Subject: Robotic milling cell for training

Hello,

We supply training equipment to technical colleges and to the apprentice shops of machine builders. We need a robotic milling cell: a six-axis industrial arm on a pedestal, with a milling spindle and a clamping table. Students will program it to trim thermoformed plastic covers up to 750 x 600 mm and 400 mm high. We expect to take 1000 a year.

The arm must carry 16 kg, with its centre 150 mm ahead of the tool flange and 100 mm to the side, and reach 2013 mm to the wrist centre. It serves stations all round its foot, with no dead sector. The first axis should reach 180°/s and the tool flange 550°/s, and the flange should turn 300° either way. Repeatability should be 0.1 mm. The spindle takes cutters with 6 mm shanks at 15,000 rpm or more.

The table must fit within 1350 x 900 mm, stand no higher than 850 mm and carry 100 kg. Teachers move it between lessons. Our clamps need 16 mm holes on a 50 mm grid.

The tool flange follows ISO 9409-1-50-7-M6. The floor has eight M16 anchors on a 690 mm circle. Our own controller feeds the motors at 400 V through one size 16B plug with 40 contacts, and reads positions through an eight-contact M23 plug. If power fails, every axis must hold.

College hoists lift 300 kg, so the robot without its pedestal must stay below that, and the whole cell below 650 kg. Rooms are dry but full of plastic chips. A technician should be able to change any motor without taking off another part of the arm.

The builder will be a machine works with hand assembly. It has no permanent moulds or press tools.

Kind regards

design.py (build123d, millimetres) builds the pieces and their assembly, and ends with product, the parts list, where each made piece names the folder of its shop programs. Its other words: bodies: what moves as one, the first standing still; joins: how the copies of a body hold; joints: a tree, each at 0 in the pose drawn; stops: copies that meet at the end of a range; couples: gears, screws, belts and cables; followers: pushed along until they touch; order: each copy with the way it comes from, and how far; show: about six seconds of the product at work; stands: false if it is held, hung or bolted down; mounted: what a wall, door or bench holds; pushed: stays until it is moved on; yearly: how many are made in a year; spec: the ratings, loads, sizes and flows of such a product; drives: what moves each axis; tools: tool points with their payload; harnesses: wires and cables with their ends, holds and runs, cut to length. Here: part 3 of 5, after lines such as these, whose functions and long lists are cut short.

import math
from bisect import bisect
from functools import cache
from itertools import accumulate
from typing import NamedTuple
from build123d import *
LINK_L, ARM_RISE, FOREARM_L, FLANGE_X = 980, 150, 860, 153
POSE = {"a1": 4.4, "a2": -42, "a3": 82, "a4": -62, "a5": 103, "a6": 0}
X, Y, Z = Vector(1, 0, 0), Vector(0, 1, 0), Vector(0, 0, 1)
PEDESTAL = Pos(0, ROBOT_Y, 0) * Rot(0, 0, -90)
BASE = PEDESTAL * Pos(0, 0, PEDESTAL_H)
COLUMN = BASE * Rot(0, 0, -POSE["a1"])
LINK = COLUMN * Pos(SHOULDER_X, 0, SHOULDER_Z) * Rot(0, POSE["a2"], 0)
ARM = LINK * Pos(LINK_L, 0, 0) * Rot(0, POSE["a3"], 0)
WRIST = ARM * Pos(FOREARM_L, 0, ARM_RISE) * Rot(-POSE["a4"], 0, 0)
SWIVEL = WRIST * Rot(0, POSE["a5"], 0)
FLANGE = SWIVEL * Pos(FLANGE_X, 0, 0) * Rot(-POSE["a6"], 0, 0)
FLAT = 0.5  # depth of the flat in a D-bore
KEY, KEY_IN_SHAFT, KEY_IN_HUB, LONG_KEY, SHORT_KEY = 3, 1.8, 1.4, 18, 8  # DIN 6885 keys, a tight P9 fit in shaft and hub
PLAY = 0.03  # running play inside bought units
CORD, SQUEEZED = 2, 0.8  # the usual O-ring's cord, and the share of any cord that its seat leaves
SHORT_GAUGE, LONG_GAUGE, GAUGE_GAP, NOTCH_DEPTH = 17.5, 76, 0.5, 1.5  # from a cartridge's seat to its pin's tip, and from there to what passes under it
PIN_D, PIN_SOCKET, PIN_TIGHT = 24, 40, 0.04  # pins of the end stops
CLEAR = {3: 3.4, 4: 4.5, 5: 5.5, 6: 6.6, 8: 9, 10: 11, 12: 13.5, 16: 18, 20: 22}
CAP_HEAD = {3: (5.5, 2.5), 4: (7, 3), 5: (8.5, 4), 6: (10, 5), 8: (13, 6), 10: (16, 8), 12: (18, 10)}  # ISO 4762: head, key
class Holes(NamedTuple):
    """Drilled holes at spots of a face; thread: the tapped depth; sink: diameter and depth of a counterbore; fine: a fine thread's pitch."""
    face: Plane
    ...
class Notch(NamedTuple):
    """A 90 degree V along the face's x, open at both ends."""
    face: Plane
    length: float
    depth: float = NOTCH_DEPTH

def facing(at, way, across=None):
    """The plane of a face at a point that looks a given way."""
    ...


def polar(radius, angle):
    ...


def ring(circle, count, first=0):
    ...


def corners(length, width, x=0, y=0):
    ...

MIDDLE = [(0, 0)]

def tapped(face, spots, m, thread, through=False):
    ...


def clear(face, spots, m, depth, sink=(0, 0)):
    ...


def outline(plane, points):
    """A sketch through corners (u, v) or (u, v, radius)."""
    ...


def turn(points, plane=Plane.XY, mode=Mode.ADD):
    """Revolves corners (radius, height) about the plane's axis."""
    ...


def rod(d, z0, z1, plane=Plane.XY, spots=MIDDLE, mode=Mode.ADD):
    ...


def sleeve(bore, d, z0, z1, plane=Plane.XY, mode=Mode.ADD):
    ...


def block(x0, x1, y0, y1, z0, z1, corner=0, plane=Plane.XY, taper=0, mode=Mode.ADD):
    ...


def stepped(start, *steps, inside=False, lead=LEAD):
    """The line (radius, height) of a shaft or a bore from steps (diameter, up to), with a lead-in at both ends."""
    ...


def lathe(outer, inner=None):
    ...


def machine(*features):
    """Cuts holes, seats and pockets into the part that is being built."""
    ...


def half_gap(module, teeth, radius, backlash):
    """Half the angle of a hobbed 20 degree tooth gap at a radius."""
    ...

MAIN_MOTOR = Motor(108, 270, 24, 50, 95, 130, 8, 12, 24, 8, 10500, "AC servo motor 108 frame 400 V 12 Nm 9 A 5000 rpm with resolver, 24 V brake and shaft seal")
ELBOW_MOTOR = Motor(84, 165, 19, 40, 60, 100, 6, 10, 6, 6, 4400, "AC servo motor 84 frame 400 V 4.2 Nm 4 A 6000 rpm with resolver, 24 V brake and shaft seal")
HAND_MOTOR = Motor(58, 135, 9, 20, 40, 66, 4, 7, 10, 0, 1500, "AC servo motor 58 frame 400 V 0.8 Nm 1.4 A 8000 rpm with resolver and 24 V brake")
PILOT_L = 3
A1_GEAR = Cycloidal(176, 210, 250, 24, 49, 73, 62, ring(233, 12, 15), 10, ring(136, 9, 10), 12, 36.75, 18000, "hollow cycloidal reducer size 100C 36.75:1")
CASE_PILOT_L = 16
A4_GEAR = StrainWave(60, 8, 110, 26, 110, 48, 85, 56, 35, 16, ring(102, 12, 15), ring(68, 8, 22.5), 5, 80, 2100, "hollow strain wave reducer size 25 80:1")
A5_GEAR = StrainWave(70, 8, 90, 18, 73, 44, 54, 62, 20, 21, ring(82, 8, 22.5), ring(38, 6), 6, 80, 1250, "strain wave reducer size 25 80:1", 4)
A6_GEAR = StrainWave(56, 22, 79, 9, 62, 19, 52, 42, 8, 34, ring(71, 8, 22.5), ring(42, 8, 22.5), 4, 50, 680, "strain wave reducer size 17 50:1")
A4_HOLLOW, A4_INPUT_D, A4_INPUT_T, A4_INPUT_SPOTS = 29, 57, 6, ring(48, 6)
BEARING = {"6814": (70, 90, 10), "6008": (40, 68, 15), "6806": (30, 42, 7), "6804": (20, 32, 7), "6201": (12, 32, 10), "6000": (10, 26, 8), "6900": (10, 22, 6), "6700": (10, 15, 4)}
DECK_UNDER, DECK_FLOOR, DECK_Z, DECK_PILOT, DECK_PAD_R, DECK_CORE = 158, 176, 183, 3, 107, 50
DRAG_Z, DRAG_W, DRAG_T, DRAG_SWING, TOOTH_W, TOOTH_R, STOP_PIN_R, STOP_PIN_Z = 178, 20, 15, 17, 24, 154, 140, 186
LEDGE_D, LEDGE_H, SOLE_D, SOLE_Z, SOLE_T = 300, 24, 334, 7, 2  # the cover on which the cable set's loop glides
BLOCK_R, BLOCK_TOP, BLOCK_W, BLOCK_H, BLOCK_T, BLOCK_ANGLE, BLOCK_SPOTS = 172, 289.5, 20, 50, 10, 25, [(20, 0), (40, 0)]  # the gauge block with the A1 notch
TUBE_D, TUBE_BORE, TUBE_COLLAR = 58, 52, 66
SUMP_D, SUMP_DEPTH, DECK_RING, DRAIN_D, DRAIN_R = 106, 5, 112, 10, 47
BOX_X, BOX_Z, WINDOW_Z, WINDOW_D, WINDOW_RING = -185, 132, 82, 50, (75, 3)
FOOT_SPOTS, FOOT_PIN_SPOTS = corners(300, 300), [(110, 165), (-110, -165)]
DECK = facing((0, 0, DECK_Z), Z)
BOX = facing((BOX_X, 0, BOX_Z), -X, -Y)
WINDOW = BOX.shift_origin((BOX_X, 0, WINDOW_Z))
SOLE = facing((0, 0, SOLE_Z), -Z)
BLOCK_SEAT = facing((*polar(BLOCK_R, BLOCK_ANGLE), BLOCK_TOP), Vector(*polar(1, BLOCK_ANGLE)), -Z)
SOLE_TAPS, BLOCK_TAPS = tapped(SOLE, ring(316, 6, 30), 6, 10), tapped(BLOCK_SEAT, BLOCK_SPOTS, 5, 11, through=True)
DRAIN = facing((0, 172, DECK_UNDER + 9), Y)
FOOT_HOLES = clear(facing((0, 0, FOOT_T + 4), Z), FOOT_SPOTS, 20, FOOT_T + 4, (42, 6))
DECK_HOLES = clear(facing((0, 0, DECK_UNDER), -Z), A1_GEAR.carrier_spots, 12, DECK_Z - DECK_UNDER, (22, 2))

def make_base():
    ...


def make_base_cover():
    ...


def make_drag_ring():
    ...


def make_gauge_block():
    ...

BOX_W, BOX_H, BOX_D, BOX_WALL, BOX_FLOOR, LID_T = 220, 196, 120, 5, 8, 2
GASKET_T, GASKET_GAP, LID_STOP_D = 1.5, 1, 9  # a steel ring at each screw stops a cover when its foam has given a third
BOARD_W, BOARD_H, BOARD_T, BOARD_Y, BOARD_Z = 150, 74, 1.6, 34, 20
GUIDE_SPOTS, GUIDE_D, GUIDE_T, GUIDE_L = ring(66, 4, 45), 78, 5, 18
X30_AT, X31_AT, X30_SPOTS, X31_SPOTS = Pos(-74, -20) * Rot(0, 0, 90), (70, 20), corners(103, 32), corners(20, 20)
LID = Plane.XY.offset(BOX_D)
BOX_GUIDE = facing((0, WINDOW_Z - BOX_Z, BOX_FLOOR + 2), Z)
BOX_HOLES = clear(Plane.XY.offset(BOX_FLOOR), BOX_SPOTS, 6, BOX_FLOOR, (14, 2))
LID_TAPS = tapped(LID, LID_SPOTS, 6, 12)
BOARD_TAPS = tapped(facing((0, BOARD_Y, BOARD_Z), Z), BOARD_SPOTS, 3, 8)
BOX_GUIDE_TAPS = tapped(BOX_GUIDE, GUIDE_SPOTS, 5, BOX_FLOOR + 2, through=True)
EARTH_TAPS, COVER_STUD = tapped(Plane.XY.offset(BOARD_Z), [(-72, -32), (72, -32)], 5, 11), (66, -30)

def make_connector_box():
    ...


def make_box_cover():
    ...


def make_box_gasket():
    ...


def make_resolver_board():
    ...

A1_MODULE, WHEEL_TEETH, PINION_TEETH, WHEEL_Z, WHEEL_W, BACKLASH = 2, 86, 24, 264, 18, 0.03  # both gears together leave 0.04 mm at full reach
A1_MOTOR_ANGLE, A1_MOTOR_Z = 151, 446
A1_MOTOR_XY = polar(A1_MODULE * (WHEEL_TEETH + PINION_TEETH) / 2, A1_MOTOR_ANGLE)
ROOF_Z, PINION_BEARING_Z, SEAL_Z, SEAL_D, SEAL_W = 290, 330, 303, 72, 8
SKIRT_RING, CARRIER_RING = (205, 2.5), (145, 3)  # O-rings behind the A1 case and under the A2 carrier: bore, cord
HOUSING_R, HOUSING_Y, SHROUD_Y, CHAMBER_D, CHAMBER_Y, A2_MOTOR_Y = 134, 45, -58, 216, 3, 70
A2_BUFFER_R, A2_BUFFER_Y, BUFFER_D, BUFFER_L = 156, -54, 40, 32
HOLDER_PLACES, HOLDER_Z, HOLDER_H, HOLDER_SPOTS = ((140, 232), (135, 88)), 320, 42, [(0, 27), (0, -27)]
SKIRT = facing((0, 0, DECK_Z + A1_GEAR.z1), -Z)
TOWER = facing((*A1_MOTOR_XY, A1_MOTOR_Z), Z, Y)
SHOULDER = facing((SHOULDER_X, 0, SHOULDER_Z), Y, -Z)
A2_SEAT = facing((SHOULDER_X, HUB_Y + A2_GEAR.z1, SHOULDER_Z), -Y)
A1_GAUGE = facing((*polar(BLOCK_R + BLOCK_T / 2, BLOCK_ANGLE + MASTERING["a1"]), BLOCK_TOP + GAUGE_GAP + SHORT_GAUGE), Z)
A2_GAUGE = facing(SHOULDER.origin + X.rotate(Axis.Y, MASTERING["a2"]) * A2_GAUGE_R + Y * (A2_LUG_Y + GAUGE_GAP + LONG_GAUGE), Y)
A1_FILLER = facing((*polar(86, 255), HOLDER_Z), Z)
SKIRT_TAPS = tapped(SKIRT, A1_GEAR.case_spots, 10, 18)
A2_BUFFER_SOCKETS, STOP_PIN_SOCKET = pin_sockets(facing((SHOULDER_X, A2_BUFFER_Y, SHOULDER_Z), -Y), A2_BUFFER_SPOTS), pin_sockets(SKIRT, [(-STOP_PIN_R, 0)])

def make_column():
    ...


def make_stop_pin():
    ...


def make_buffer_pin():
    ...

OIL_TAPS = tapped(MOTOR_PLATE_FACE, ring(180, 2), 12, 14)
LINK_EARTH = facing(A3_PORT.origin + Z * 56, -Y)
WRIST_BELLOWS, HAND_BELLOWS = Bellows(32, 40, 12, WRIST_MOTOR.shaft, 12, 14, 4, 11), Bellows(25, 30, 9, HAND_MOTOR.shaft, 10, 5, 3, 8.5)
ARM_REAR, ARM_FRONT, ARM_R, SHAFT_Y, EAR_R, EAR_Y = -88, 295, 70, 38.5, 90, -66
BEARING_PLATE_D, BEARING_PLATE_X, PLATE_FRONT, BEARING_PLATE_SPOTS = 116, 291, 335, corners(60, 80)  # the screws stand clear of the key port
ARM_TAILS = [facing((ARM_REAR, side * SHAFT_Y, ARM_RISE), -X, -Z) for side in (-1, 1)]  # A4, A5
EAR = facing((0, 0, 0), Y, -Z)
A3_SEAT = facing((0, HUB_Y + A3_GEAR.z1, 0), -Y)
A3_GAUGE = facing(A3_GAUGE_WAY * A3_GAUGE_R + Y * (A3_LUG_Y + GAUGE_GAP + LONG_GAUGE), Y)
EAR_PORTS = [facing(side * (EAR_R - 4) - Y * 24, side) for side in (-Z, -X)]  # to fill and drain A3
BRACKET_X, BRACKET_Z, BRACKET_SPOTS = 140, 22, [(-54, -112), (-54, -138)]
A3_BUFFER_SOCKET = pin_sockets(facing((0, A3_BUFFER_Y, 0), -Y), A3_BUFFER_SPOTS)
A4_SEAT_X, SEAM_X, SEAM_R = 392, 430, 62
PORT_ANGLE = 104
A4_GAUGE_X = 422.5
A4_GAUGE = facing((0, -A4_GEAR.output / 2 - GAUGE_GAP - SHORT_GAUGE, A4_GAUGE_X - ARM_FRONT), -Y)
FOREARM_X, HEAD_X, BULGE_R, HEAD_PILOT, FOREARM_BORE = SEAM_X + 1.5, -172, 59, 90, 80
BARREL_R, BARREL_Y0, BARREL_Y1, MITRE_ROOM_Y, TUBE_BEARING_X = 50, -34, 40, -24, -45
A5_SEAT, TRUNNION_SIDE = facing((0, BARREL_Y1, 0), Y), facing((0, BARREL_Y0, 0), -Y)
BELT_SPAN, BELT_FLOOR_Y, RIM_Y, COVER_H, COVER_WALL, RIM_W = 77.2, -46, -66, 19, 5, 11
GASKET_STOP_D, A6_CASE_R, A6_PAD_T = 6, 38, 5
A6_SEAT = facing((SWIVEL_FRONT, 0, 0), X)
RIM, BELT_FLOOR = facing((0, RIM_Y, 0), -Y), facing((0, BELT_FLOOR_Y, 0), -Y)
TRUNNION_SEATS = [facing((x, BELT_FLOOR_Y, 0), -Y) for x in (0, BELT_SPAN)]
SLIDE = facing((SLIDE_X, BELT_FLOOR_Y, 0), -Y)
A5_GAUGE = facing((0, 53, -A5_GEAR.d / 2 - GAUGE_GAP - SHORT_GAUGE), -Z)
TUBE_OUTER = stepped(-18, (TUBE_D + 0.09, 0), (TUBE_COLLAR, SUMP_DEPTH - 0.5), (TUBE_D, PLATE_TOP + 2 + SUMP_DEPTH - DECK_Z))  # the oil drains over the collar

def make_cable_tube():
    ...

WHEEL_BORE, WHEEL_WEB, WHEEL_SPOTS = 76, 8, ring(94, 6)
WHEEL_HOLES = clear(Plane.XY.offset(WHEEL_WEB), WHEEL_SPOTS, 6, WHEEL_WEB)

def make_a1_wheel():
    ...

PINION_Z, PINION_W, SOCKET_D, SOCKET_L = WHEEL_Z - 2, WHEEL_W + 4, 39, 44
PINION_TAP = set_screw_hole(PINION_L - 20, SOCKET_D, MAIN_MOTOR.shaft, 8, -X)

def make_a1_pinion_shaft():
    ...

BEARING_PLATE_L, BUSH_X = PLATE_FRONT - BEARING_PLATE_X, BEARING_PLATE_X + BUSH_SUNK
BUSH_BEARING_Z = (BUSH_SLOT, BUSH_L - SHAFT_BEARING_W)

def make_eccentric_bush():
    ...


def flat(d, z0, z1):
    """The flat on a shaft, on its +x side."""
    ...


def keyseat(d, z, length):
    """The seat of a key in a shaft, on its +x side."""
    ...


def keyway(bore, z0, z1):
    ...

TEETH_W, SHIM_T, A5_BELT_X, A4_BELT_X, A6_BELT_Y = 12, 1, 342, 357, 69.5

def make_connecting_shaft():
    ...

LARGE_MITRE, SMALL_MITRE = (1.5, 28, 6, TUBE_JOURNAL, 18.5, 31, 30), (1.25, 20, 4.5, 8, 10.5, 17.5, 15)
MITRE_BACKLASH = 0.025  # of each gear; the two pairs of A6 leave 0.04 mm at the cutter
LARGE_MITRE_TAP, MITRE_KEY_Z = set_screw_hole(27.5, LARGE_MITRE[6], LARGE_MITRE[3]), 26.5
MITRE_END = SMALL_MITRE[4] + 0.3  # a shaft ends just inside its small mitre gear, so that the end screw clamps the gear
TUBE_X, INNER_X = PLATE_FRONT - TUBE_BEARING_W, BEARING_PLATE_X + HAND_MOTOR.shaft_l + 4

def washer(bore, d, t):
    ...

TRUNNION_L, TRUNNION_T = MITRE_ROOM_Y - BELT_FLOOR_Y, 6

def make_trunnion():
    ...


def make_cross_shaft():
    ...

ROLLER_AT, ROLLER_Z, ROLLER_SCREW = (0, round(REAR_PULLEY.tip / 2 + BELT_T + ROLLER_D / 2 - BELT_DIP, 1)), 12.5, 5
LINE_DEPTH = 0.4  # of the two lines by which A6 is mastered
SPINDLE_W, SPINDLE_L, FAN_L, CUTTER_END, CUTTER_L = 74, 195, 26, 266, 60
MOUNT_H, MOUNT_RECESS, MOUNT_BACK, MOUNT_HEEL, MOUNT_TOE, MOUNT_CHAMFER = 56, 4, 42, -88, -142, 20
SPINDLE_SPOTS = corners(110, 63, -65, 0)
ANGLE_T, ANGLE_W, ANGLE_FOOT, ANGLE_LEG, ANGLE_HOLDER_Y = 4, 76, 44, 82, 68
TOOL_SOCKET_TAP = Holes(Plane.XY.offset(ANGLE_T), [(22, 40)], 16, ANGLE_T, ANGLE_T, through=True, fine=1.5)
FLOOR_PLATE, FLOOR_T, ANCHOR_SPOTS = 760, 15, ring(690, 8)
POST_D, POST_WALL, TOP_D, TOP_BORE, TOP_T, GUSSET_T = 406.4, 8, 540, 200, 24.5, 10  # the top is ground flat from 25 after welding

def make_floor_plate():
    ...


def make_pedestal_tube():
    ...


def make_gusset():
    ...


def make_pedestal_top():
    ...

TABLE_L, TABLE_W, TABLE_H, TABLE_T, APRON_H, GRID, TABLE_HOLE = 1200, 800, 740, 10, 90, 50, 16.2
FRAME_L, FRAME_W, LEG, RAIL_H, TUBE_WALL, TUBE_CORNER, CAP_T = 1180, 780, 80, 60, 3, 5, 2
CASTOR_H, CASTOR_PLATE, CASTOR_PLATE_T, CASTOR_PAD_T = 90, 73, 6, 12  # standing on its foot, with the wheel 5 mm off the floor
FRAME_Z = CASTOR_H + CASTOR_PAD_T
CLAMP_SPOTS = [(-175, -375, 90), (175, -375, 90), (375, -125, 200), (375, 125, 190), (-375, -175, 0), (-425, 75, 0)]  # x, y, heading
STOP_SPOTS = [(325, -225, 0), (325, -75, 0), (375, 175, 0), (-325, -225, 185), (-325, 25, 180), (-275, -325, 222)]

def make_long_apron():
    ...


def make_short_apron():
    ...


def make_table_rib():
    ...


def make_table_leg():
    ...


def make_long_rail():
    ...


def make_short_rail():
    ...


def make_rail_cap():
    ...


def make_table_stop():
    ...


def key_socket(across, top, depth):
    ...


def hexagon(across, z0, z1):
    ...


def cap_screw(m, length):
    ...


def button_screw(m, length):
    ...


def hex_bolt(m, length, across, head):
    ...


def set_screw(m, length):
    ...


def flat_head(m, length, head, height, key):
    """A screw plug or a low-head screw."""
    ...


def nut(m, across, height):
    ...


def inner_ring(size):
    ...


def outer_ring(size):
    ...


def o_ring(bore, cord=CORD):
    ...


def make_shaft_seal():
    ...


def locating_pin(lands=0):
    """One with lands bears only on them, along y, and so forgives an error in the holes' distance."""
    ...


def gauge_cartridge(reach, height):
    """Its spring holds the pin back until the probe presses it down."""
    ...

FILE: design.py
@cache
def mitre_gear(module, teeth, width, bore, front, back, hub):
    """Apex at the origin; on +x lie a tooth gap and the keyway of a large gear, or the flat in the bore of a small one."""
    r, s, virtual = module * teeth / 2, math.sqrt(0.5), teeth * math.sqrt(2)
    k, pitch, seat = 1 - width * s / r, module * virtual / 2, bore / 2
    tip, root = (r + module * s, r - module * s), (r - 1.6 * module * s, r + 1.6 * module * s)
    flank = [polar(pitch + h * module, half_gap(module, virtual, pitch + h * module, MITRE_BACKLASH)) for h in (-1.24, -0.5, 0.2, 1.2)]
    gap = [(u - pitch, side * v) for side in (1, -1) for u, v in flank[::side]]
    with BuildPart() as cutter:
        loft([outline(Plane((f * r, 0, f * r), x_dir=(1, 0, -1), z_dir=(1, 0, 1)), [(f * u, f * v) for u, v in gap]) for f in (k - 0.02, 1.02)], ruled=True)
    with BuildPart() as gear:
        turn([(seat, front), (k * root[0] - 1, front), (k * root[0], k * root[1]), (k * tip[0], k * tip[1]), tip, root, (hub / 2, root[1] + 1), (hub / 2, back), (seat, back)])
        if bore == LARGE_MITRE[3]:
            keyway(bore, front, back)
            machine(LARGE_MITRE_TAP)
        else:
            block(bore / 2 - FLAT, bore / 2 + 1, -bore / 4, bore / 4, front, back - 0.5)
        with PolarLocations(0, teeth):
            add(cutter.part, mode=Mode.SUBTRACT)
    return gear.part


# ---------------------------------------------------------------- Servo motors: housing, stator, bearings, brake, resolver, rotor
def motor_rooms(m):
    """Bore and bearing diameters, and where the stator, the rear bearing, the brake and the resolver begin and end."""
    body = m.length - m.cap_l
    return 0.8 * m.square, 2 * m.shaft + 4, (m.flange + 6, 0.62 * body), (0.64 * body, 0.64 * body + m.flange), (0.72 * body, 0.86 * body), (0.88 * body, m.length - 4)


def motor_sockets(m, aim=0):
    """The mouths of the power and the resolver socket, and the way that they face; aim turns them from the shaft's side toward +y."""
    way = Vector(0, *polar(1, aim - 90))
    if m is HAND_MOTOR:
        return [Vector(0, side * 12, m.length + 12) for side in (1, -1)], Z
    body, out = m.length - m.cap_l, m.square / 2 + socket_d(m) / 2 + 6
    return [Vector(out, side * (socket_d(m) / 2 + 3), body - socket_d(m) * (0.8 + (0.9 + 0.9 * side) * abs(math.sin(math.radians(aim))) + 0.6 * (side > 0) * (m is MAIN_MOTOR))) + way * socket_d(m) for side in (1, -1)], way


def socket_d(m):
    return 26 if m is MAIN_MOTOR else 19


@cache
def motor_housing(m, aim=0):
    bore, bearing, stator, rear, brake, resolver = motor_rooms(m)
    body = m.length - m.cap_l
    with BuildPart() as housing:
        with BuildSketch() as frame:
            Rectangle(m.square, m.square)
            chamfer(frame.vertices(), m.screw / 2)
        extrude(amount=m.flange)
        with BuildSketch(Plane.XY.offset(m.flange)) as frame:
            Rectangle(m.square, m.square)
            chamfer(frame.vertices(), 0.17 * m.square)
            with Locations(*ring(m.circle, 4, 45)):
                Circle(CAP_HEAD[m.screw][0] / 2 + 1, mode=Mode.SUBTRACT)
        extrude(amount=body - m.flange)
        for z in (m.flange + 8, rear[0]):  # joints between flange, stator and end shield
            with BuildSketch(Plane.XY.offset(z)):
                Rectangle(m.square + 2, m.square + 2)
                Rectangle(m.square - 1.2, m.square - 1.2, mode=Mode.SUBTRACT)
            extrude(amount=1, mode=Mode.SUBTRACT)
        turn([(0, body), (0.43 * m.square, body), (0.43 * m.square - m.cap_l / 3, m.length, m.cap_l / 4), (0, m.length)])
        rod(m.pilot, -PILOT_L, 0)
        mouths, way = motor_sockets(m, aim)
        if m is not ELBOW_MOTOR:  # the rating plate
            side = Vector(*polar(1, 180 + aim))
            block(0.5 * body, 0.5 * body + 0.55 * m.square, -0.17 * m.square, 0.17 * m.square, -1, 0.6, 2, facing(side * (m.square / 2), side, Z))
        for mouth in mouths:
            knee = mouth - way * socket_d(m)
            if m is not HAND_MOTOR:
                rod(socket_d(m) + 2, m.square / 2 - knee.X - 1, socket_d(m) / 2 + 1, facing(knee, X))
            rod(socket_d(m) - 2, 0, socket_d(m), facing(knee, way, X))
        turn([(0, -PILOT_L), *stepped(-PILOT_L, (m.shaft + 2, 1), (bearing, 1 + m.flange), (bearing - 4, stator[0]), (bore, stator[1]), (bearing - 4, rear[0]), (bearing, rear[1]),
                                      (bearing - 4, brake[0]), (bore, brake[1]), (0.5 * m.square, resolver[1] + 1), lead=0.1), (0, resolver[1] + 1)], mode=Mode.SUBTRACT)
        rod(CLEAR[m.screw], 0, m.flange, spots=ring(m.circle, 4, 45), mode=Mode.SUBTRACT)
    return housing.part


@cache
def motor_tie_screw(m):
    """The head of one of the four screws that hold the end shield."""
    with BuildPart() as head:
        lathe(stepped(0, (m.screw + 0.5, m.screw / 2), lead=0.3))
        key_socket(m.screw / 2, m.screw / 2, m.screw / 3)
    return head.part


def tie_places(m, *motors):
    return [place * Pos(u, v, m.length - m.cap_l) for place in motors for u, v in ring(0.86 * m.square + m.screw + 1, 4, 32)]


@cache
def motor_stator(m):
    bore, _, (z0, z1), *_ = motor_rooms(m)
    head, air = 0.12 * m.square, 0.25 * m.square + 0.6
    with BuildPart() as stator:
        turn([(air + 2, z0 + 1, 2), (bore / 2 - 2, z0 + 1, 2), (bore / 2 - 2, z0 + head), (bore / 2, z0 + head), (bore / 2, z1 - head), (bore / 2 - 2, z1 - head),
              (bore / 2 - 2, z1 - 1, 2), (air + 2, z1 - 1, 2), (air + 2, z1 - head), (air, z1 - head), (air, z0 + head), (air + 2, z0 + head)])
    return stator.part


@cache
def motor_bearing(m):
    return washer(m.shaft + 1 + 2 * PLAY, motor_rooms(m)[1], m.flange)


@cache
def motor_brake(m):
    bore, *_, (z0, z1), _ = motor_rooms(m)
    with BuildPart() as brake:
        sleeve(m.shaft + 3, bore, z0, z1)
        rod(bore - 8, z0 + 3, z0 + 7, mode=Mode.SUBTRACT)
    return brake.part


@cache
def motor_resolver(m):
    z0, z1 = motor_rooms(m)[-1]
    with BuildPart() as resolver:
        sleeve(0.3 * m.square + 0.6, 0.5 * m.square, z0, z1)
    return resolver.part


@cache
def motor_rotor(m):
    bore, _, stator, rear, brake, resolver = motor_rooms(m)
    head = 0.12 * m.square
    with BuildPart() as rotor:
        lathe(stepped(-m.shaft_l, (m.shaft, 0), (m.shaft + 1, 1 + m.flange + PLAY), (m.shaft + 5, stator[0] + head), (0.5 * m.square, stator[1] - head), (m.shaft + 5, rear[0] - PLAY),
                      (m.shaft + 1, brake[0] + 3.2), (bore - 10, brake[0] + 6.8), (m.shaft + 1, resolver[0]), (0.3 * m.square, resolver[1] - 1)))
        if m.key:
            block(0, m.shaft / 2 + 0.4 * m.key, -m.key / 2, m.key / 2, 6 - m.shaft_l, -9)
    return rotor.part


# ---------------------------------------------------------------- Cycloidal reducers: case, carrier, main bearings, discs, cranks, input gear
ECCENTRIC, CRANK_D, CAM_D = 1.2, 12, 20


def crank_circle(g):
    return 128 if g is A1_GEAR else 0.54 * g.carrier


def sun_d(g):
    return 84 if g is A1_GEAR else 22


def main_bearing_seats(g):
    return [0.15 * g.length, 0.63 * g.length]


def carrier_taps(g):
    return Holes(facing((0, 0, 0), -Z), g.carrier_spots, g.carrier_m, 0.24 * g.length, 0.24 * g.length)


@cache
def main_bearing(g):
    return washer(g.carrier - 8, g.carrier + 10, 0.13 * g.length)


@cache
def cycloidal_seal(g):
    return washer(g.carrier + 2 * PLAY, g.carrier + 10, 4)


def cycloidal_case(g):
    end = min(g.length, g.z1 + CASE_PILOT_L)
    with BuildPart() as case:
        lathe(stepped(4, (g.pilot, g.z0), (g.d, g.z1), (g.pilot, end)), [(g.carrier / 2 + 5, 4), (g.carrier / 2 + 5, 8), (g.carrier / 2 + 1, 8), (g.carrier / 2 + 1, end)])
        for z in main_bearing_seats(g):
            rod(g.carrier + 10, z, z + 0.13 * g.length, mode=Mode.SUBTRACT)
        rod(CLEAR[g.case_m], g.z0, g.z1, spots=g.case_spots, mode=Mode.SUBTRACT)
        if g is not A1_GEAR:
            rod(g.carrier + 4, end - 1, end)  # grease cover
    return case.part


def cycloidal_carrier(g):
    with BuildPart() as carrier:
        sleeve(g.bore, g.carrier, 0, 0.3 * g.length)
        rod(0.16 * g.carrier, 0.3 * g.length, 0.62 * g.length, spots=ring(crank_circle(g) + 6, 3, 60))
        sleeve(g.bore, g.carrier, 0.62 * g.length, 0.82 * g.length)
        for z in main_bearing_seats(g):
            sleeve(g.carrier - 8 - 2 * PLAY, g.carrier + 1, z - PLAY, z + 0.13 * g.length + PLAY, mode=Mode.SUBTRACT)
        rod(CRANK_D, 0.26 * g.length, g.length, spots=ring(crank_circle(g), 3), mode=Mode.SUBTRACT)
        rod(g.carrier_m, -carrier_taps(g).depth, 0, carrier_taps(g).face, g.carrier_spots, Mode.SUBTRACT)
    return carrier.part


@cache
def cycloidal_disc(g):
    with BuildPart() as disc:
        with BuildSketch():
            Circle(g.carrier / 2 - ECCENTRIC)
            Circle(g.bore / 2 + ECCENTRIC + 0.5, mode=Mode.SUBTRACT)
            with Locations(*ring(crank_circle(g), 3)):
                Circle(CAM_D / 2, mode=Mode.SUBTRACT)
            with Locations(*ring(crank_circle(g) + 6, 3, 60)):
                Circle(0.08 * g.carrier + 2 * ECCENTRIC, mode=Mode.SUBTRACT)
        extrude(amount=0.15 * g.length - 0.5)
    return disc.part


@cache
def cycloidal_crank(g):
    with BuildPart() as crank:
        rod(CRANK_D, 0.26 * g.length, 0.84 * g.length)
        rod(CAM_D, 0.31 * g.length, 0.46 * g.length, spots=[(ECCENTRIC, 0)])
        rod(CAM_D, 0.46 * g.length, 0.61 * g.length, spots=[(-ECCENTRIC, 0)])
        rod(crank_circle(g) - sun_d(g) - 0.4, 0.84 * g.length, 0.97 * g.length)
    return crank.part


def disc_places(g):
    return [Pos(ECCENTRIC, 0, 0.31 * g.length), Pos(-ECCENTRIC, 0, 0.46 * g.length)]


CENTRE_GEAR_TAPS = Holes(Plane.XY.offset(WHEEL_Z - DECK_Z), WHEEL_SPOTS, 6, 9, 9)


def make_a1_centre_gear():
    g, seat = A1_GEAR, WHEEL_Z - DECK_Z
    with BuildPart() as gear:
        lathe(stepped(0.82 * g.length + PLAY, (sun_d(g), seat - 9), (112, seat), (WHEEL_BORE, ROOF_Z - DECK_Z), (BEARING["6814"][0], ROOF_Z + 10 - DECK_Z)))
        rod(g.bore, 0, 200, mode=Mode.SUBTRACT)
        rod(6, seat - 9, seat, spots=WHEEL_SPOTS, mode=Mode.SUBTRACT)
    return gear.part


def input_tap(m):
    return Holes(facing((-m.shaft / 2 - 8, 0, -20), -X), MIDDLE, 8, 8, 8)


def input_gear(g, m, wall):
    """In its motor's frame; wall: from the motor's flange to the carrier's face."""
    with BuildPart() as gear:
        lathe(stepped(-wall - 0.97 * g.length, (sun_d(g), -wall - 0.8 * g.length), (26, -m.shaft_l - 6), (m.shaft + 14, -8)))
        rod(m.shaft, -m.shaft_l, 0, mode=Mode.SUBTRACT)
        block(0, m.shaft / 2 + 0.4 * m.key + 0.2, -m.key / 2, m.key / 2, 4 - m.shaft_l, 0, mode=Mode.SUBTRACT)
        rod(8, -10, 0, input_tap(m).face, mode=Mode.SUBTRACT)
    return gear.part


# ---------------------------------------------------------------- Strain wave reducers: circular spline, flexspline, wave generator, crossed-roller bearing
ROLLER_W, CUP_WALL = 6, 0.6


def output_taps(g):
    return Holes(Plane.XY.offset(g.length), g.output_spots, g.output_m, 10, 10)


def roller_z(g):
    return 14 if g is A4_GEAR else g.length - g.proud - 9


def crossed_rollers(g):
    return washer(g.output - 3, g.output + 7, ROLLER_W)


def roller_races(g, inner):
    if inner:
        sleeve(g.output - 3 - 2 * PLAY, g.output + 1, roller_z(g) - PLAY, roller_z(g) + ROLLER_W + PLAY, mode=Mode.SUBTRACT)
        rod(g.output_m, g.length - output_taps(g).depth, g.length, spots=g.output_spots, mode=Mode.SUBTRACT)
    else:
        sleeve(g.output, g.output + 7, roller_z(g), roller_z(g) + ROLLER_W, mode=Mode.SUBTRACT)
        rod(CLEAR[4], 0, g.flange, spots=g.case_spots, mode=Mode.SUBTRACT)


def circular_spline(g, mark):
    end = g.length - g.proud
    with BuildPart() as case:
        lathe(stepped(-g.pilot_l, (g.pilot, 0), (g.d, g.flange), (g.body, end)),
              stepped(-g.pilot_l, (g.shaft + 2 + 2 * PLAY, 3 - g.pilot_l), (g.cup + 0.2, 15 - g.pilot_l), (g.cup + 3, roller_z(g) - 1), (g.output + 1, end), inside=True, lead=0.1))
        roller_races(g, False)
        machine(mark)
    return case.part


def flexspline(g):
    with BuildPart() as cup:
        lathe(stepped(4 - g.pilot_l, (g.cup, roller_z(g) - 2), (g.output, g.length), *[(20, g.length + 3)] * (g is A6_GEAR), lead=0.1))
        rod(g.cup - 2 * CUP_WALL, -g.pilot_l, roller_z(g) - 3, mode=Mode.SUBTRACT)
        roller_races(g, True)
    return cup.part


A4_INPUT_TAPS = Holes(facing((0, 0, -A4_GEAR.shaft_l), -Z), A4_INPUT_SPOTS, 3, A4_INPUT_T, A4_INPUT_T, through=True)
A5_INPUT_KEYSEAT = keyseat(A5_GEAR.shaft, MITRE_KEY_Z - BARREL_Y1, SHORT_KEY)
A6_INPUT_L = SMALL_MITRE[5] - MITRE_END
A6_INPUT_TAP, A6_INPUT_FLAT = tapped(facing((0, 0, -A6_GEAR.shaft_l), -Z), MIDDLE, 3, 6), flat(A6_GEAR.shaft, -A6_GEAR.shaft_l - 4, A6_INPUT_L - A6_GEAR.shaft_l)
# The reducers are ordered with their mastering marks
A4_MARK = Notch(facing((0, -A4_GEAR.output / 2, A4_GAUGE_X - A4_SEAT_X), -Y, Z), 8)
A5_MARK = Notch(facing((0, A5_GEAR.d / 2, A5_GEAR.flange / 2), Y, Z), A5_GEAR.flange + 2)
A6_MARK = Notch(facing((0, A6_GEAR.body / 2, A6_GEAR.length - 4), Y, Z), 8, LINE_DEPTH)


def wave_generator(g, hub_l, *cuts):
    with BuildPart() as cam:
        lathe(stepped(-g.shaft_l, (g.shaft, hub_l - g.shaft_l), (g.shaft + 6, -g.pilot_l - PLAY), (g.shaft + 2, 3 + PLAY - g.pilot_l), (g.cup - 2 * CUP_WALL - 2 * PLAY, 13 - g.pilot_l)))
        machine(*cuts)
    return cam.part


def make_a4_flexspline():
    g = A4_GEAR
    with BuildPart() as hat:
        lathe(stepped(-g.pilot_l, (g.pilot, 0), (g.d, g.flange)), stepped(-g.pilot_l, (g.shaft + 2 + 2 * PLAY, 6), (g.output + 1, g.flange), inside=True, lead=0.1))
        sleeve(g.cup - 2 * CUP_WALL, g.cup, 6, 36)
        roller_races(g, False)
    return hat.part


def make_a4_circular_spline():
    g = A4_GEAR
    with BuildPart() as spline:
        lathe(stepped(8, (g.output, g.length)), stepped(8, (g.cup + 4, 24), (g.cup + 0.2, 37), (g.shaft + 2 + 2 * PLAY, g.length), inside=True, lead=0.1))
        roller_races(g, True)
        machine(A4_MARK)
    return spline.part


def make_a4_wave_generator():
    g = A4_GEAR
    with BuildPart() as cam:
        lathe(stepped(-g.shaft_l, (A4_INPUT_D, A4_INPUT_T - g.shaft_l), (g.shaft + 2, 6 + PLAY), (g.shaft + 8, 26), (g.cup - 2 * CUP_WALL - 2 * PLAY, 37 - PLAY), (g.shaft + 2, g.length - 1)))
        rod(A4_HOLLOW, -g.shaft_l, g.length, mode=Mode.SUBTRACT)
        machine(A4_INPUT_TAPS)
    return cam.part


# ---------------------------------------------------------------- Cable fittings
TRUNK_HOSE, SHOULDER_HOSE, ARM_HOSE, MOTOR_HOSE, A6_HOSE = 29, 29, 23, 19, 11
GLAND_L, GLAND_THREAD, CLIP_H, LOCK_T = 24, 10, 12, 0.6
TOOL_SOCKET_L, TOOL_SOCKET_MOUTH = 9, -ANGLE_T - 1  # its pins point down, its live sockets up


@cache
def hose_flange(bore):
    with BuildPart() as flange:
        lathe([(GUIDE_D / 2, 0), (GUIDE_D / 2, GUIDE_T, 1), (22, GUIDE_T, 2), (21, GUIDE_L, 2)], stepped(0, (bore, GUIDE_L), inside=True, lead=2))
        rod(CLEAR[5], 0, GUIDE_T, spots=GUIDE_SPOTS, mode=Mode.SUBTRACT)
    return flange.part


def hose_holder(bore):
    with BuildPart() as holder:
        extrude(outline(Plane.YZ, [(-35, 0), (35, 0), (35, 8), (20, 8), (22, HOLDER_H + 22, 14), (-22, HOLDER_H + 22, 14), (-20, 8), (-35, 8)]), 11, both=True)
        turn([(0, -11), *stepped(-11, (bore, 11), inside=True, lead=2), (0, 11)], facing((0, 0, HOLDER_H), X), Mode.SUBTRACT)
        rod(CLEAR[6], 0, 8, spots=HOLDER_SPOTS, mode=Mode.SUBTRACT)
    return holder.part


def make_cable_clip():
    with BuildPart() as clip:
        lathe([(3, -8), (3, 0), (6.5, 0), (6.5, CLIP_H + 7, 3)])
        rod(7, -7, 7, facing((0, 0, CLIP_H), X), mode=Mode.SUBTRACT)
    return clip.part


def make_a6_gland():
    with BuildPart() as gland:
        lathe(stepped(-GLAND_THREAD, (32, 0), (34, GLAND_L), lead=1))
        hexagon(36, 0, 7)
        turn([(0, -GLAND_THREAD), *stepped(-GLAND_THREAD, (26, GLAND_L / 2), (A6_HOSE, GLAND_L), inside=True), (0, GLAND_L)], mode=Mode.SUBTRACT)
    return gland.part


def make_tool_socket():
    with BuildPart() as socket:
        lathe(stepped(TOOL_SOCKET_MOUTH, (14, -ANGLE_T), (16, 0), (12, TOOL_SOCKET_L)))
        hexagon(19, 0, 3)
    return socket.part


@cache
def make_edge_bush():
    with BuildPart() as bush:
        turn([(TUBE_BORE / 2, -10), (TUBE_BORE / 2, 0), (TUBE_D / 2 - 0.5, 0), (TUBE_D / 2 - 0.5, 4), (TUBE_BORE / 2 - 1.5, 4, 3.5), (TUBE_BORE / 2 - 1, -10)])
    return bush.part


def make_motor_socket():
    with BuildPart() as socket:
        block(-57, 57, -22, 22, 0, 4, 4)
        block(-46.5, 46.5, -21.5, 21.5, 4, 28, 4)
        block(-42, 42, -17, 17, -14, 0, 3)
        block(-42, 42, -17, 17, 16, 28, 3, mode=Mode.SUBTRACT)
        rod(5, -26, 26, facing((0, 0, 16), Y), [(30, 0), (-30, 0)])
        rod(CLEAR[4], 0, 4, spots=X30_SPOTS, mode=Mode.SUBTRACT)
    return socket.part


def make_data_socket():
    with BuildPart() as socket:
        block(-13, 13, -13, 13, 0, 3, 2)
        lathe(stepped(-12, (19.8, 3), (22, 22)))
        rod(19, 8, 22, mode=Mode.SUBTRACT)
        rod(CLEAR[3], 0, 3, spots=X31_SPOTS, mode=Mode.SUBTRACT)
    return socket.part


# ---------------------------------------------------------------- Spindle: the fan's end at z = 0, the cutter toward +z
SPINDLE_HOLES = clear(facing((SPINDLE_W / 2, 0, MOUNT_BACK), X, -Z), SPINDLE_SPOTS, 5, SPINDLE_W, (9.5, 5))
SPINDLE_SOCKET = Vector(SPINDLE_W / 2 + 14, 0, FAN_L + 10)


def make_spindle_body():
    half = SPINDLE_W / 2
    with BuildPart() as body:
        block(-half, half, -half, half, FAN_L, SPINDLE_L, 4)
        turn([(0, SPINDLE_L), (28, SPINDLE_L), (24, SPINDLE_L + 12), (0, SPINDLE_L + 12)])
        turn([(0, FAN_L), *stepped(FAN_L, (20 + 2 * PLAY, 48), (56, 160), (20 + 2 * PLAY, SPINDLE_L + 12), inside=True), (0, SPINDLE_L + 12)], mode=Mode.SUBTRACT)
        machine(SPINDLE_HOLES)
    return body.part


def make_spindle_hood():
    half = SPINDLE_W / 2
    with BuildPart() as hood:
        block(-half, half, -half, half, 0, FAN_L, 5)
        rod(66, 2, FAN_L, mode=Mode.SUBTRACT)
        rod(56, 0, 2, mode=Mode.SUBTRACT)
    return hood.part


def make_spindle_grille():
    with BuildPart() as grille:
        with BuildSketch():
            Circle(30)
            with Locations(*corners(22, 60)):
                Circle(3.5)
            for u in range(-21, 22, 7):
                with Locations((u, 0)):
                    SlotOverall(2 * math.sqrt(27 ** 2 - u ** 2), 3, rotation=90, mode=Mode.SUBTRACT)
        extrude(amount=-1.5)
    return grille.part


def make_spindle_terminal_box():
    with BuildPart() as box:
        block(SPINDLE_W / 2, SPINDLE_W / 2 + 28, -24, 24, SPINDLE_SOCKET.Z, SPINDLE_SOCKET.Z + 55, 3)
    return box.part


def make_spindle_rotor():
    with BuildPart() as rotor:
        lathe(stepped(8, (20, 48 + PLAY), (32, 160 - PLAY), (20, SPINDLE_L + 18), (27, SPINDLE_L + 36)))
        hexagon(25, SPINDLE_L + 24, SPINDLE_L + 34)
        with Locations((0, 0, 15)), PolarLocations(19, 6):
            Box(22, 1.5, 12)
        rod(5.98, CUTTER_END - CUTTER_L, SPINDLE_L + 36, mode=Mode.SUBTRACT)  # ER16 collet, closed
    return rotor.part


def make_cutter():
    with BuildPart() as cutter:
        rod(6, CUTTER_END - CUTTER_L, CUTTER_END)
        rod(3.6, CUTTER_END - 20, CUTTER_END, spots=ring(5.6, 2), mode=Mode.SUBTRACT)
    return cutter.part


# ---------------------------------------------------------------- Toggle clamp, closed, its arm toward +x, and the work
WORK_FLANGE, CLAMP_REACH = 5, 70


@cache
def make_clamp_stand():
    with BuildPart() as stand:
        lathe(stepped(-28, (16, 0), (48, 14), lead=1))
        for y in (-5, 8):
            extrude(outline(Plane.XZ.offset(y), [(-20, 14), (20, 14), (20, 48, 5), (4, 72, 5), (-20, 72, 8)]), -3)
        rod(7, -11, 11, Plane.XZ, [(-11, 50), (8, 28), (-8, 65)])
    return stand.part


@cache
def make_clamp_arm():
    with BuildPart() as arm:
        block(-18, CLAMP_REACH + 10, -2.5, 2.5, 43, 58)
        block(24, CLAMP_REACH + 10, -6, 6, 43, 58)
        rod(6, WORK_FLANGE + 4, 78, spots=[(CLAMP_REACH, 0)])
        rod(13, 37, 64, spots=[(CLAMP_REACH, 0)])
        turn([(0, WORK_FLANGE), (8, WORK_FLANGE), (6, WORK_FLANGE + 12), (0, WORK_FLANGE + 12)], facing((CLAMP_REACH, 0, 0), Z))
        rod(7, -11, 11, Plane.XZ, [(-11, 50)], Mode.SUBTRACT)
    return arm.part


@cache
def make_clamp_lever():
    with BuildPart() as lever:
        extrude(outline(Plane.XZ, [(0, 20, 4), (16, 20, 4), (9, 80), (9, 150), (-9, 150), (-9, 80), (-2, 72)]), 5, both=True)
        block(-20, 20, -2.5, 2.5, 0, 84, mode=Mode.SUBTRACT)
        rod(7, -11, 11, Plane.XZ, [(8, 28)], Mode.SUBTRACT)
    return lever.part


@cache
def make_clamp_grip():
    with BuildPart() as grip:
        ribs = [p for k in range(4) for p in ((14.5 + k, 122 + 16 * k, 9), (12 + k, 131 + 16 * k, 3))]
        lathe([(12, 104), *ribs, (18.5, 190, 9), (10, 203, 9)])
        block(-9, 9, -5, 5, 100, 150, mode=Mode.SUBTRACT)
    return grip.part


def make_workpiece():
    """A stepped thermoformed cover whose openings are being trimmed."""
    steps = [(-200, 268, -254, 10, 262), (-105, 268, -22, 180, 358), (-165, 212, -294, -200, 84), (-280, 0, -254, 180, 60)]
    with BuildPart() as cover:
        extrude(outline(Plane.XY, [(-240, -318, 10), (262, -318, 10), (300, -280), (300, -190), (322, -170), (322, -120), (300, -100), (300, 70), (322, 90), (322, 200, 10), (-368, 200, 10),
                                   (-368, 58), (-300, 50), (-300, -140), (-318, -155), (-318, -195), (-300, -202), (-300, -270)]), WORK_FLANGE)
        for wall, mode in ((0, Mode.ADD), (4, Mode.SUBTRACT)):
            for x0, x1, y0, y1, height in steps:
                with BuildPart(mode=mode) as step:
                    block(x0 + wall, x1 - wall, y0 + wall, y1 - wall, 0, height - wall, 14 - wall)
                    fillet(step.edges().group_by(Axis.Z)[-1], 6 - wall)
        for x in (15, 90):  # the slots cut so far
            block(x - 4, x + 4, -300, -286, 34, 90, mode=Mode.SUBTRACT)
        block(-10, 6, -260, -246, 88, 112, mode=Mode.SUBTRACT)
        block(52, 64, -27, -20, 262, 340)
        block(-72, -56, 20, 44, 356, 384, 3)
    return cover.part


# ---------------------------------------------------------------- Places
def on(frame, face):
    return frame * face.location


def over(frame, holes, lift=0):
    """The places of the screws in a set of holes: on the counterbore's floor, or lifted by what they clamp."""
    return [on(frame, holes.face) * Pos(u, v, lift - holes.sink[1]) for u, v in holes.spots]


def on_key(frame, tap, bore):
    """The place of an M4 x 4 set screw whose tip bears on a key."""
    return frame * facing((bore / 2 - KEY_IN_SHAFT + KEY + 4, 0, tap.face.origin.Z), X).location


def sunk(frame, depth=0, cord=CORD):
    """The place of an O-ring whose seat begins at a depth below a face."""
    return frame * Pos(0, 0, -depth - SQUEEZED * cord / 2)


FLIP = Rot(180, 0, 0)
AT_BOX, AT_LID = on(BASE, BOX), on(BASE, BOX) * Pos(0, 0, BOX_D + GASKET_GAP + LID_T)

AT_BOARD, AT_COVER_STUD = AT_BOX * Pos(0, BOARD_Y, BOARD_Z), AT_LID * Pos(*COVER_STUD, -LID_T) * FLIP
AT_A1, AT_A2, AT_A3 = on(BASE, DECK), on(COLUMN, A2_SEAT), on(ARM, A3_SEAT)
AT_A1_CASE, AT_A2_CASE, AT_A3_CASE = on(COLUMN, DECK), on(LINK, facing((0, A2_SEAT.origin.Y, 0), -Y)), on(LINK, facing((LINK_L, A3_SEAT.origin.Y, 0), -Y))
AT_WHEEL = COLUMN * Rot(0, 0, A1_MOTOR_ANGLE)
AT_PINION = COLUMN * Pos(*A1_MOTOR_XY, 0) * Rot(0, 0, A1_MOTOR_ANGLE + 180 / PINION_TEETH)
AT_MOTOR_PLATE = on(COLUMN, SHOULDER.offset(HOUSING_Y))
# Along the forearm z counts from the elbow
ALONG_ARM = on(ARM, facing((0, 0, ARM_RISE), X))
ALONG_WRIST = on(WRIST, facing((-FOREARM_L, 0, 0), X))
# The shafts stand with their clamp screws toward the ports
INNER_TURN = POSE["a4"] + PORT_ANGLE - 180
ALONG_INNER = ALONG_WRIST * Rot(0, 0, 180 + INNER_TURN)
ALONG_SHAFTS = [ALONG_ARM * Rot(0, 0, angle) * Pos(SHAFT_Y, 0, 0) for angle in (180, 0)]
AT_BEARING_PLATE, AT_FOREARM = ALONG_ARM * Pos(0, 0, BEARING_PLATE_X), ALONG_WRIST * Pos(0, 0, FOREARM_X)
AT_A4_HOUSING, AT_A5_TUBE = ALONG_ARM * Pos(0, 0, ARM_FRONT), ALONG_INNER * Pos(0, 0, TUBE_X)
AT_MOTOR_PULLEYS = [ALONG_SHAFTS[0] * Pos(0, 0, A4_BELT_X), ALONG_SHAFTS[1] * Pos(0, 0, A5_BELT_X + TEETH_W) * FLIP]
AT_A4_PULLEY, AT_A5_PULLEY = ALONG_ARM * Pos(0, 0, A4_BELT_X), ALONG_INNER * Pos(0, 0, A5_BELT_X)
AT_WRIST_COUPLINGS, AT_A6_COUPLING = [shaft * Pos(0, 0, ARM_REAR + WRIST_BELLOWS.stand_off) for shaft in ALONG_SHAFTS], ALONG_INNER * Pos(0, 0, BEARING_PLATE_X + HAND_BELLOWS.stand_off)
AT_BUFFERS = [*over(COLUMN, A2_BUFFER_SOCKETS), *over(ARM, A3_BUFFER_SOCKET)]
AT_CABLE_TUBE = AT_A1 * Pos(0, 0, -SUMP_DEPTH)
AT_MAIN_MOTORS = [on(COLUMN, TOWER), on(COLUMN, SHOULDER.offset(A2_MOTOR_Y))]
AT_MAIN_ROTORS = [AT_PINION * Pos(0, 0, A1_MOTOR_Z), AT_MAIN_MOTORS[1]]
AT_ELBOW_MOTOR = on(ARM, facing(EAR.origin, Y, -X))
AT_WRIST_MOTORS = [on(ARM, tail) for tail in ARM_TAILS]
AT_HAND_MOTOR = on(ARM, facing((BEARING_PLATE_X, 0, ARM_RISE), -X, -Z))
A2_SOCKET_AIM = 90
AT_A4, AT_A5, AT_A6 = ALONG_ARM * Pos(0, 0, A4_SEAT_X), on(WRIST, A5_SEAT), on(SWIVEL, A6_SEAT)
AT_A5_INPUT = on(WRIST, facing((0, 0, 0), Y, -X)) * Rot(0, 0, 180 / LARGE_MITRE[1] + INNER_TURN)
AT_CROSS = [on(frame, facing((x, 0, 0), -Y, side)) * Rot(0, 0, 180 / SMALL_MITRE[1] + angle) for frame, x, side, angle in ((WRIST, 0, -X, INNER_TURN), (SWIVEL, BELT_SPAN, X, 0))]
AT_LARGE_MITRES = [ALONG_INNER * Pos(0, 0, FOREARM_L) * FLIP, AT_A5_INPUT]
AT_SMALL_MITRES = [ALONG_INNER * Pos(0, 0, FOREARM_L) * FLIP, *AT_CROSS, on(SWIVEL, facing((BELT_SPAN, 0, 0), X, -Y))]
AT_WRIST_PULLEYS = [shaft * Pos(0, 0, A6_BELT_Y) * FLIP for shaft in AT_CROSS]
AT_TRUNNIONS = [on(SWIVEL, seat) for seat in TRUNNION_SEATS]
AT_ROLLER = on(SWIVEL, SLIDE) * Pos(*ROLLER_AT, 0)
AT_COVER = on(SWIVEL, RIM.offset(GASKET_GAP))
AT_TOOL = on(FLANGE, facing((0, 0, 0), X))
AT_SPINDLE = on(FLANGE, facing((MOUNT_H + SPINDLE_W / 2, MOUNT_BACK, 0), -Y))
AT_BRACKET = ARM * Pos(BRACKET_X, 0, BRACKET_Z)
AT_ARM_HOLDER = on(AT_BRACKET, facing((0, ANGLE_HOLDER_Y, 0), -Z, Y))
AT_TOOL_SOCKET = over(AT_BRACKET, TOOL_SOCKET_TAP, -ANGLE_T)[0] * FLIP
AT_CLAMPS = [Pos(x, y, TABLE_H) * Rot(0, 0, heading) for x, y, heading in CLAMP_SPOTS]
AT_STOPS = [Pos(x, y, TABLE_H) * Rot(0, 0, heading) for x, y, heading in STOP_SPOTS]
APRON_Z = TABLE_H - TABLE_T - APRON_H
RAIL_LEVELS = (FRAME_Z + RAIL_H / 2, APRON_Z - RAIL_H / 2)
AT_CASTORS = [Pos(x, y, CASTOR_H) * Rot(0, 0, 0 if x > 0 else 180) for x, y in corners(FRAME_L - LEG, FRAME_W - LEG)]  # with the wheels turned inward
AT_6900 = [trunnion * Pos(0, 0, z) for trunnion in AT_TRUNNIONS for z in (-TRUNNION_L, 0)]
AT_6000 = [shaft * Pos(0, 0, BUSH_X + z) for shaft in ALONG_SHAFTS for z in BUSH_BEARING_Z]

if __name__ == "__main__":
    gusset, long_apron, short_apron, table_rib, table_leg, long_rail, short_rail, rail_cap, table_stop = (
        make_gusset(), make_long_apron(), make_short_apron(), make_table_rib(), make_table_leg(), make_long_rail(), make_short_rail(), make_rail_cap(), make_table_stop())
    connecting_shaft, eccentric_bush, trunnion, cross_shaft, buffer_pin = make_connecting_shaft(), make_eccentric_bush(), make_trunnion(), make_cross_shaft(), make_buffer_pin()
    foot_washer, lock_washer, end_washer, slide_washer, cover_washer = washer(21, 37, 3), washer(5.3, 10, LOCK_T), washer(3.2, 12, 1), washer(3.2, 7, 0.5), washer(4.3, 7, LOCK_T)
    gasket_stop, lid_stop = washer(4.2, GASKET_STOP_D, GASKET_GAP), washer(6.2, LID_STOP_D, GASKET_GAP)
    buffer, bush_washer, pulley_shim, mitre_shim = washer(PIN_D, BUFFER_D, BUFFER_L), washer(4.3, 12, 1), washer(10.1, 14, SHIM_T), washer(8, 11, SHIM_T)
    assembly = Compound(children=[
        PEDESTAL * make_floor_plate(),  # Floor plate-1
        PEDESTAL * Pos(0, 0, FLOOR_T) * make_pedestal_tube(),  # Pedestal tube-1
        *[PEDESTAL * Rot(0, 0, 22.5 + 45 * k) * Pos(POST_D / 2, GUSSET_T / 2, FLOOR_T) * Rot(90, 0, 0) * gusset for k in range(8)],  # Gusset
        BASE * Pos(0, 0, -TOP_T) * make_pedestal_top(),  # Pedestal top-1
        BASE * Pos(*FOOT_PIN_SPOTS[0]) * locating_pin(),  # Base pin-1
        on(BASE, facing((*FOOT_PIN_SPOTS[1], 0), Z, Vector(FOOT_PIN_SPOTS[0]))) * locating_pin(3),  # Diamond pin-1
        BASE * make_base(),  # Base-1
        on(BASE, SOLE) * make_base_cover(),  # Base cover-1
        *[place * button_screw(6, 10) for place in over(BASE, SOLE_TAPS, SOLE_T)],  # Base cover screw
        on(BASE, BLOCK_SEAT) * make_gauge_block(),  # Gauge block-1
        *[place * button_screw(5, 18) for place in over(BASE, BLOCK_TAPS, BLOCK_T)],  # Gauge block screw
        BASE * Pos(0, 0, DRAG_Z) * make_drag_ring(),  # Drag ring-1
        *[place * foot_washer for place in over(BASE, FOOT_HOLES)],  # Base washer
        *[place * hex_bolt(20, 50, 30, 12.5) for place in over(BASE, FOOT_HOLES, 3)],  # Base bolt
        AT_CABLE_TUBE * make_cable_tube(),  # Cable tube-1
        *[on(AT_CABLE_TUBE, facing((0, 0, TUBE_OUTER[end][1]), out)) * make_edge_bush() for end, out in ((0, -Z), (-1, Z))],  # Edge bush
        sunk(AT_A1) * o_ring(DECK_RING),  # Deck O-ring-1

        sunk(on(BASE, WINDOW), 0, WINDOW_RING[1]) * o_ring(*WINDOW_RING),  # Window O-ring-1
        AT_BOX * make_connector_box(),  # Connector box-1
        *[place * cap_screw(6, 16) for place in over(AT_BOX, BOX_HOLES)],  # Box screw
        AT_BOARD * make_resolver_board(),  # Resolver board-1
        *[place * cap_screw(3, 8) for place in over(AT_BOX, BOARD_TAPS, BOARD_T)],  # Board screw
        *[place * lock_washer for place in (*over(AT_BOX, EARTH_TAPS), on(LINK, LINK_EARTH), AT_COVER_STUD)],  # Earth lock washer
        *[place * cap_screw(5, 10) for place in (*over(AT_BOX, EARTH_TAPS, LOCK_T), on(LINK, LINK_EARTH.offset(LOCK_T)))],  # Earth screw
        AT_LID * Pos(*COVER_STUD) * button_screw(5, 10),  # Cover earth stud-1
        AT_COVER_STUD * Pos(0, 0, LOCK_T) * nut(5, 8, 4.7),  # Cover earth nut-1
        on(AT_BOX, BOX_GUIDE) * hose_flange(TRUNK_HOSE),  # Box hose flange-1
        *[place * cap_screw(5, 12) for place in over(AT_BOX, BOX_GUIDE_TAPS, GUIDE_T)],  # Box flange screw
        on(AT_BOX, LID) * make_box_gasket(),  # Box gasket-1
        *[place * lid_stop for place in over(AT_BOX, LID_TAPS)],  # Box stop ring
        on(AT_BOX, LID.offset(GASKET_GAP)) * make_box_cover(),  # Box cover-1
        *[place * button_screw(6, 12) for place in over(AT_BOX, LID_TAPS, GASKET_GAP + LID_T)],  # Box cover screw
        AT_LID * X30_AT * make_motor_socket(),  # Motor socket-1
        *[AT_LID * X30_AT * Pos(u, v, 4) * cap_screw(4, 12) for u, v in X30_SPOTS],  # Motor socket screw
        *[AT_LID * X30_AT * Pos(u, v, -LID_T) * FLIP * nut(4, 7, 3.2) for u, v in X30_SPOTS],  # Motor socket nut
        AT_LID * Pos(*X31_AT) * make_data_socket(),  # Data socket-1
        *[AT_LID * Pos(*X31_AT) * Pos(u, v, 3) * cap_screw(3, 10) for u, v in X31_SPOTS],  # Data socket screw
        *[AT_LID * Pos(*X31_AT) * Pos(u, v, -LID_T) * FLIP * nut(3, 5.5, 2.4) for u, v in X31_SPOTS],  # Data socket nut

        AT_A1 * cycloidal_carrier(A1_GEAR),  # A1 carrier-1
        *[AT_A1 * place * cycloidal_disc(A1_GEAR) for place in disc_places(A1_GEAR)],  # A1 cycloid disc
        *[AT_A1 * Pos(u, v) * cycloidal_crank(A1_GEAR) for u, v in ring(crank_circle(A1_GEAR), 3)],  # A1 crankshaft
        AT_A1_CASE * cycloidal_case(A1_GEAR),  # A1 case-1
        *[AT_A1_CASE * Pos(0, 0, z) * main_bearing(A1_GEAR) for z in main_bearing_seats(A1_GEAR)],  # A1 main bearing
        AT_A1_CASE * Pos(0, 0, 4) * cycloidal_seal(A1_GEAR),  # A1 lip seal-1
        AT_WHEEL * Pos(0, 0, DECK_Z) * make_a1_centre_gear(),  # A1 input gear-1
        *[place * cap_screw(12, 35) for place in over(BASE, DECK_HOLES)],  # A1 carrier screw
        *[place * cap_screw(10, 40) for place in over(COLUMN, SKIRT_TAPS, A1_GEAR.z1 - A1_GEAR.z0)],  # A1 case screw
        AT_WHEEL * Pos(0, 0, WHEEL_Z) * make_a1_wheel(),  # A1 wheel-1
        *[place * cap_screw(6, 16) for place in over(AT_WHEEL * Pos(0, 0, WHEEL_Z), WHEEL_HOLES)],  # A1 wheel screw
        COLUMN * Pos(0, 0, ROOF_Z) * inner_ring("6814"),  # Wheel bearing inner ring-1
        COLUMN * Pos(0, 0, ROOF_Z) * outer_ring("6814"),  # Wheel bearing outer ring-1
        COLUMN * Pos(0, 0, SEAL_Z) * make_shaft_seal(),  # Tube seal-1
        AT_PINION * Pos(0, 0, PINION_Z) * make_a1_pinion_shaft(),  # A1 pinion shaft-1
        AT_PINION * Pos(0, 0, PINION_BEARING_Z) * inner_ring("6008"),  # Pinion bearing inner ring-1
        AT_PINION * Pos(0, 0, PINION_BEARING_Z) * outer_ring("6008"),  # Pinion bearing outer ring-1
        on(AT_PINION * Pos(0, 0, PINION_Z), PINION_TAP.face.offset(0.5)) * set_screw(8, 8),  # Input set screw-1
        COLUMN * make_column(),  # Column-1
        sunk(on(COLUMN, SKIRT), CASE_PILOT_L, SKIRT_RING[1]) * o_ring(*SKIRT_RING),  # Skirt O-ring-1
        sunk(AT_A2, 0, CARRIER_RING[1]) * o_ring(*CARRIER_RING),  # Shoulder O-ring-1
        *[sunk(place, PILOT_L) * o_ring(MAIN_MOTOR.ring) for place in AT_MAIN_MOTORS],  # Main motor O-ring
        over(COLUMN, STOP_PIN_SOCKET)[0] * make_stop_pin(),  # Stop pin-1
        *[place * buffer_pin for place in AT_BUFFERS],  # Buffer pin
        *[place * buffer for place in AT_BUFFERS],  # Buffer
        *[place * gauge_cartridge(SHORT_GAUGE, 16) for place in (on(COLUMN, A1_GAUGE), on(AT_A4_HOUSING, A4_GAUGE), on(SWIVEL, A5_GAUGE))],  # Gauge cartridge
        *[place * gauge_cartridge(LONG_GAUGE, 12) for place in (on(COLUMN, A2_GAUGE), on(ARM, A3_GAUGE))],  # Long gauge cartridge
        *[place * flat_head(12, 10, 17, 3, 6) for place in (on(COLUMN, A1_FILLER), *over(AT_MOTOR_PLATE, OIL_TAPS), *[on(ARM, port) for port in EAR_PORTS], on(BASE, DRAIN))],  # Oil plug

        AT_MAIN_MOTORS[0] * motor_housing(MAIN_MOTOR),  # A1 motor housing-1
        AT_MAIN_MOTORS[1] * motor_housing(MAIN_MOTOR, A2_SOCKET_AIM),  # A2 motor housing-1
        *[place * motor_stator(MAIN_MOTOR) for place in AT_MAIN_MOTORS],  # Main motor stator
        *[place * motor_tie_screw(MAIN_MOTOR) for place in tie_places(MAIN_MOTOR, *AT_MAIN_MOTORS)],  # Main motor tie screw
        *[place * Pos(0, 0, z) * motor_bearing(MAIN_MOTOR) for place in AT_MAIN_MOTORS for z in (1, motor_rooms(MAIN_MOTOR)[3][0])],  # Main motor bearing
        *[place * motor_brake(MAIN_MOTOR) for place in AT_MAIN_MOTORS],  # Main motor brake
        *[place * motor_resolver(MAIN_MOTOR) for place in AT_MAIN_MOTORS],  # Main motor resolver
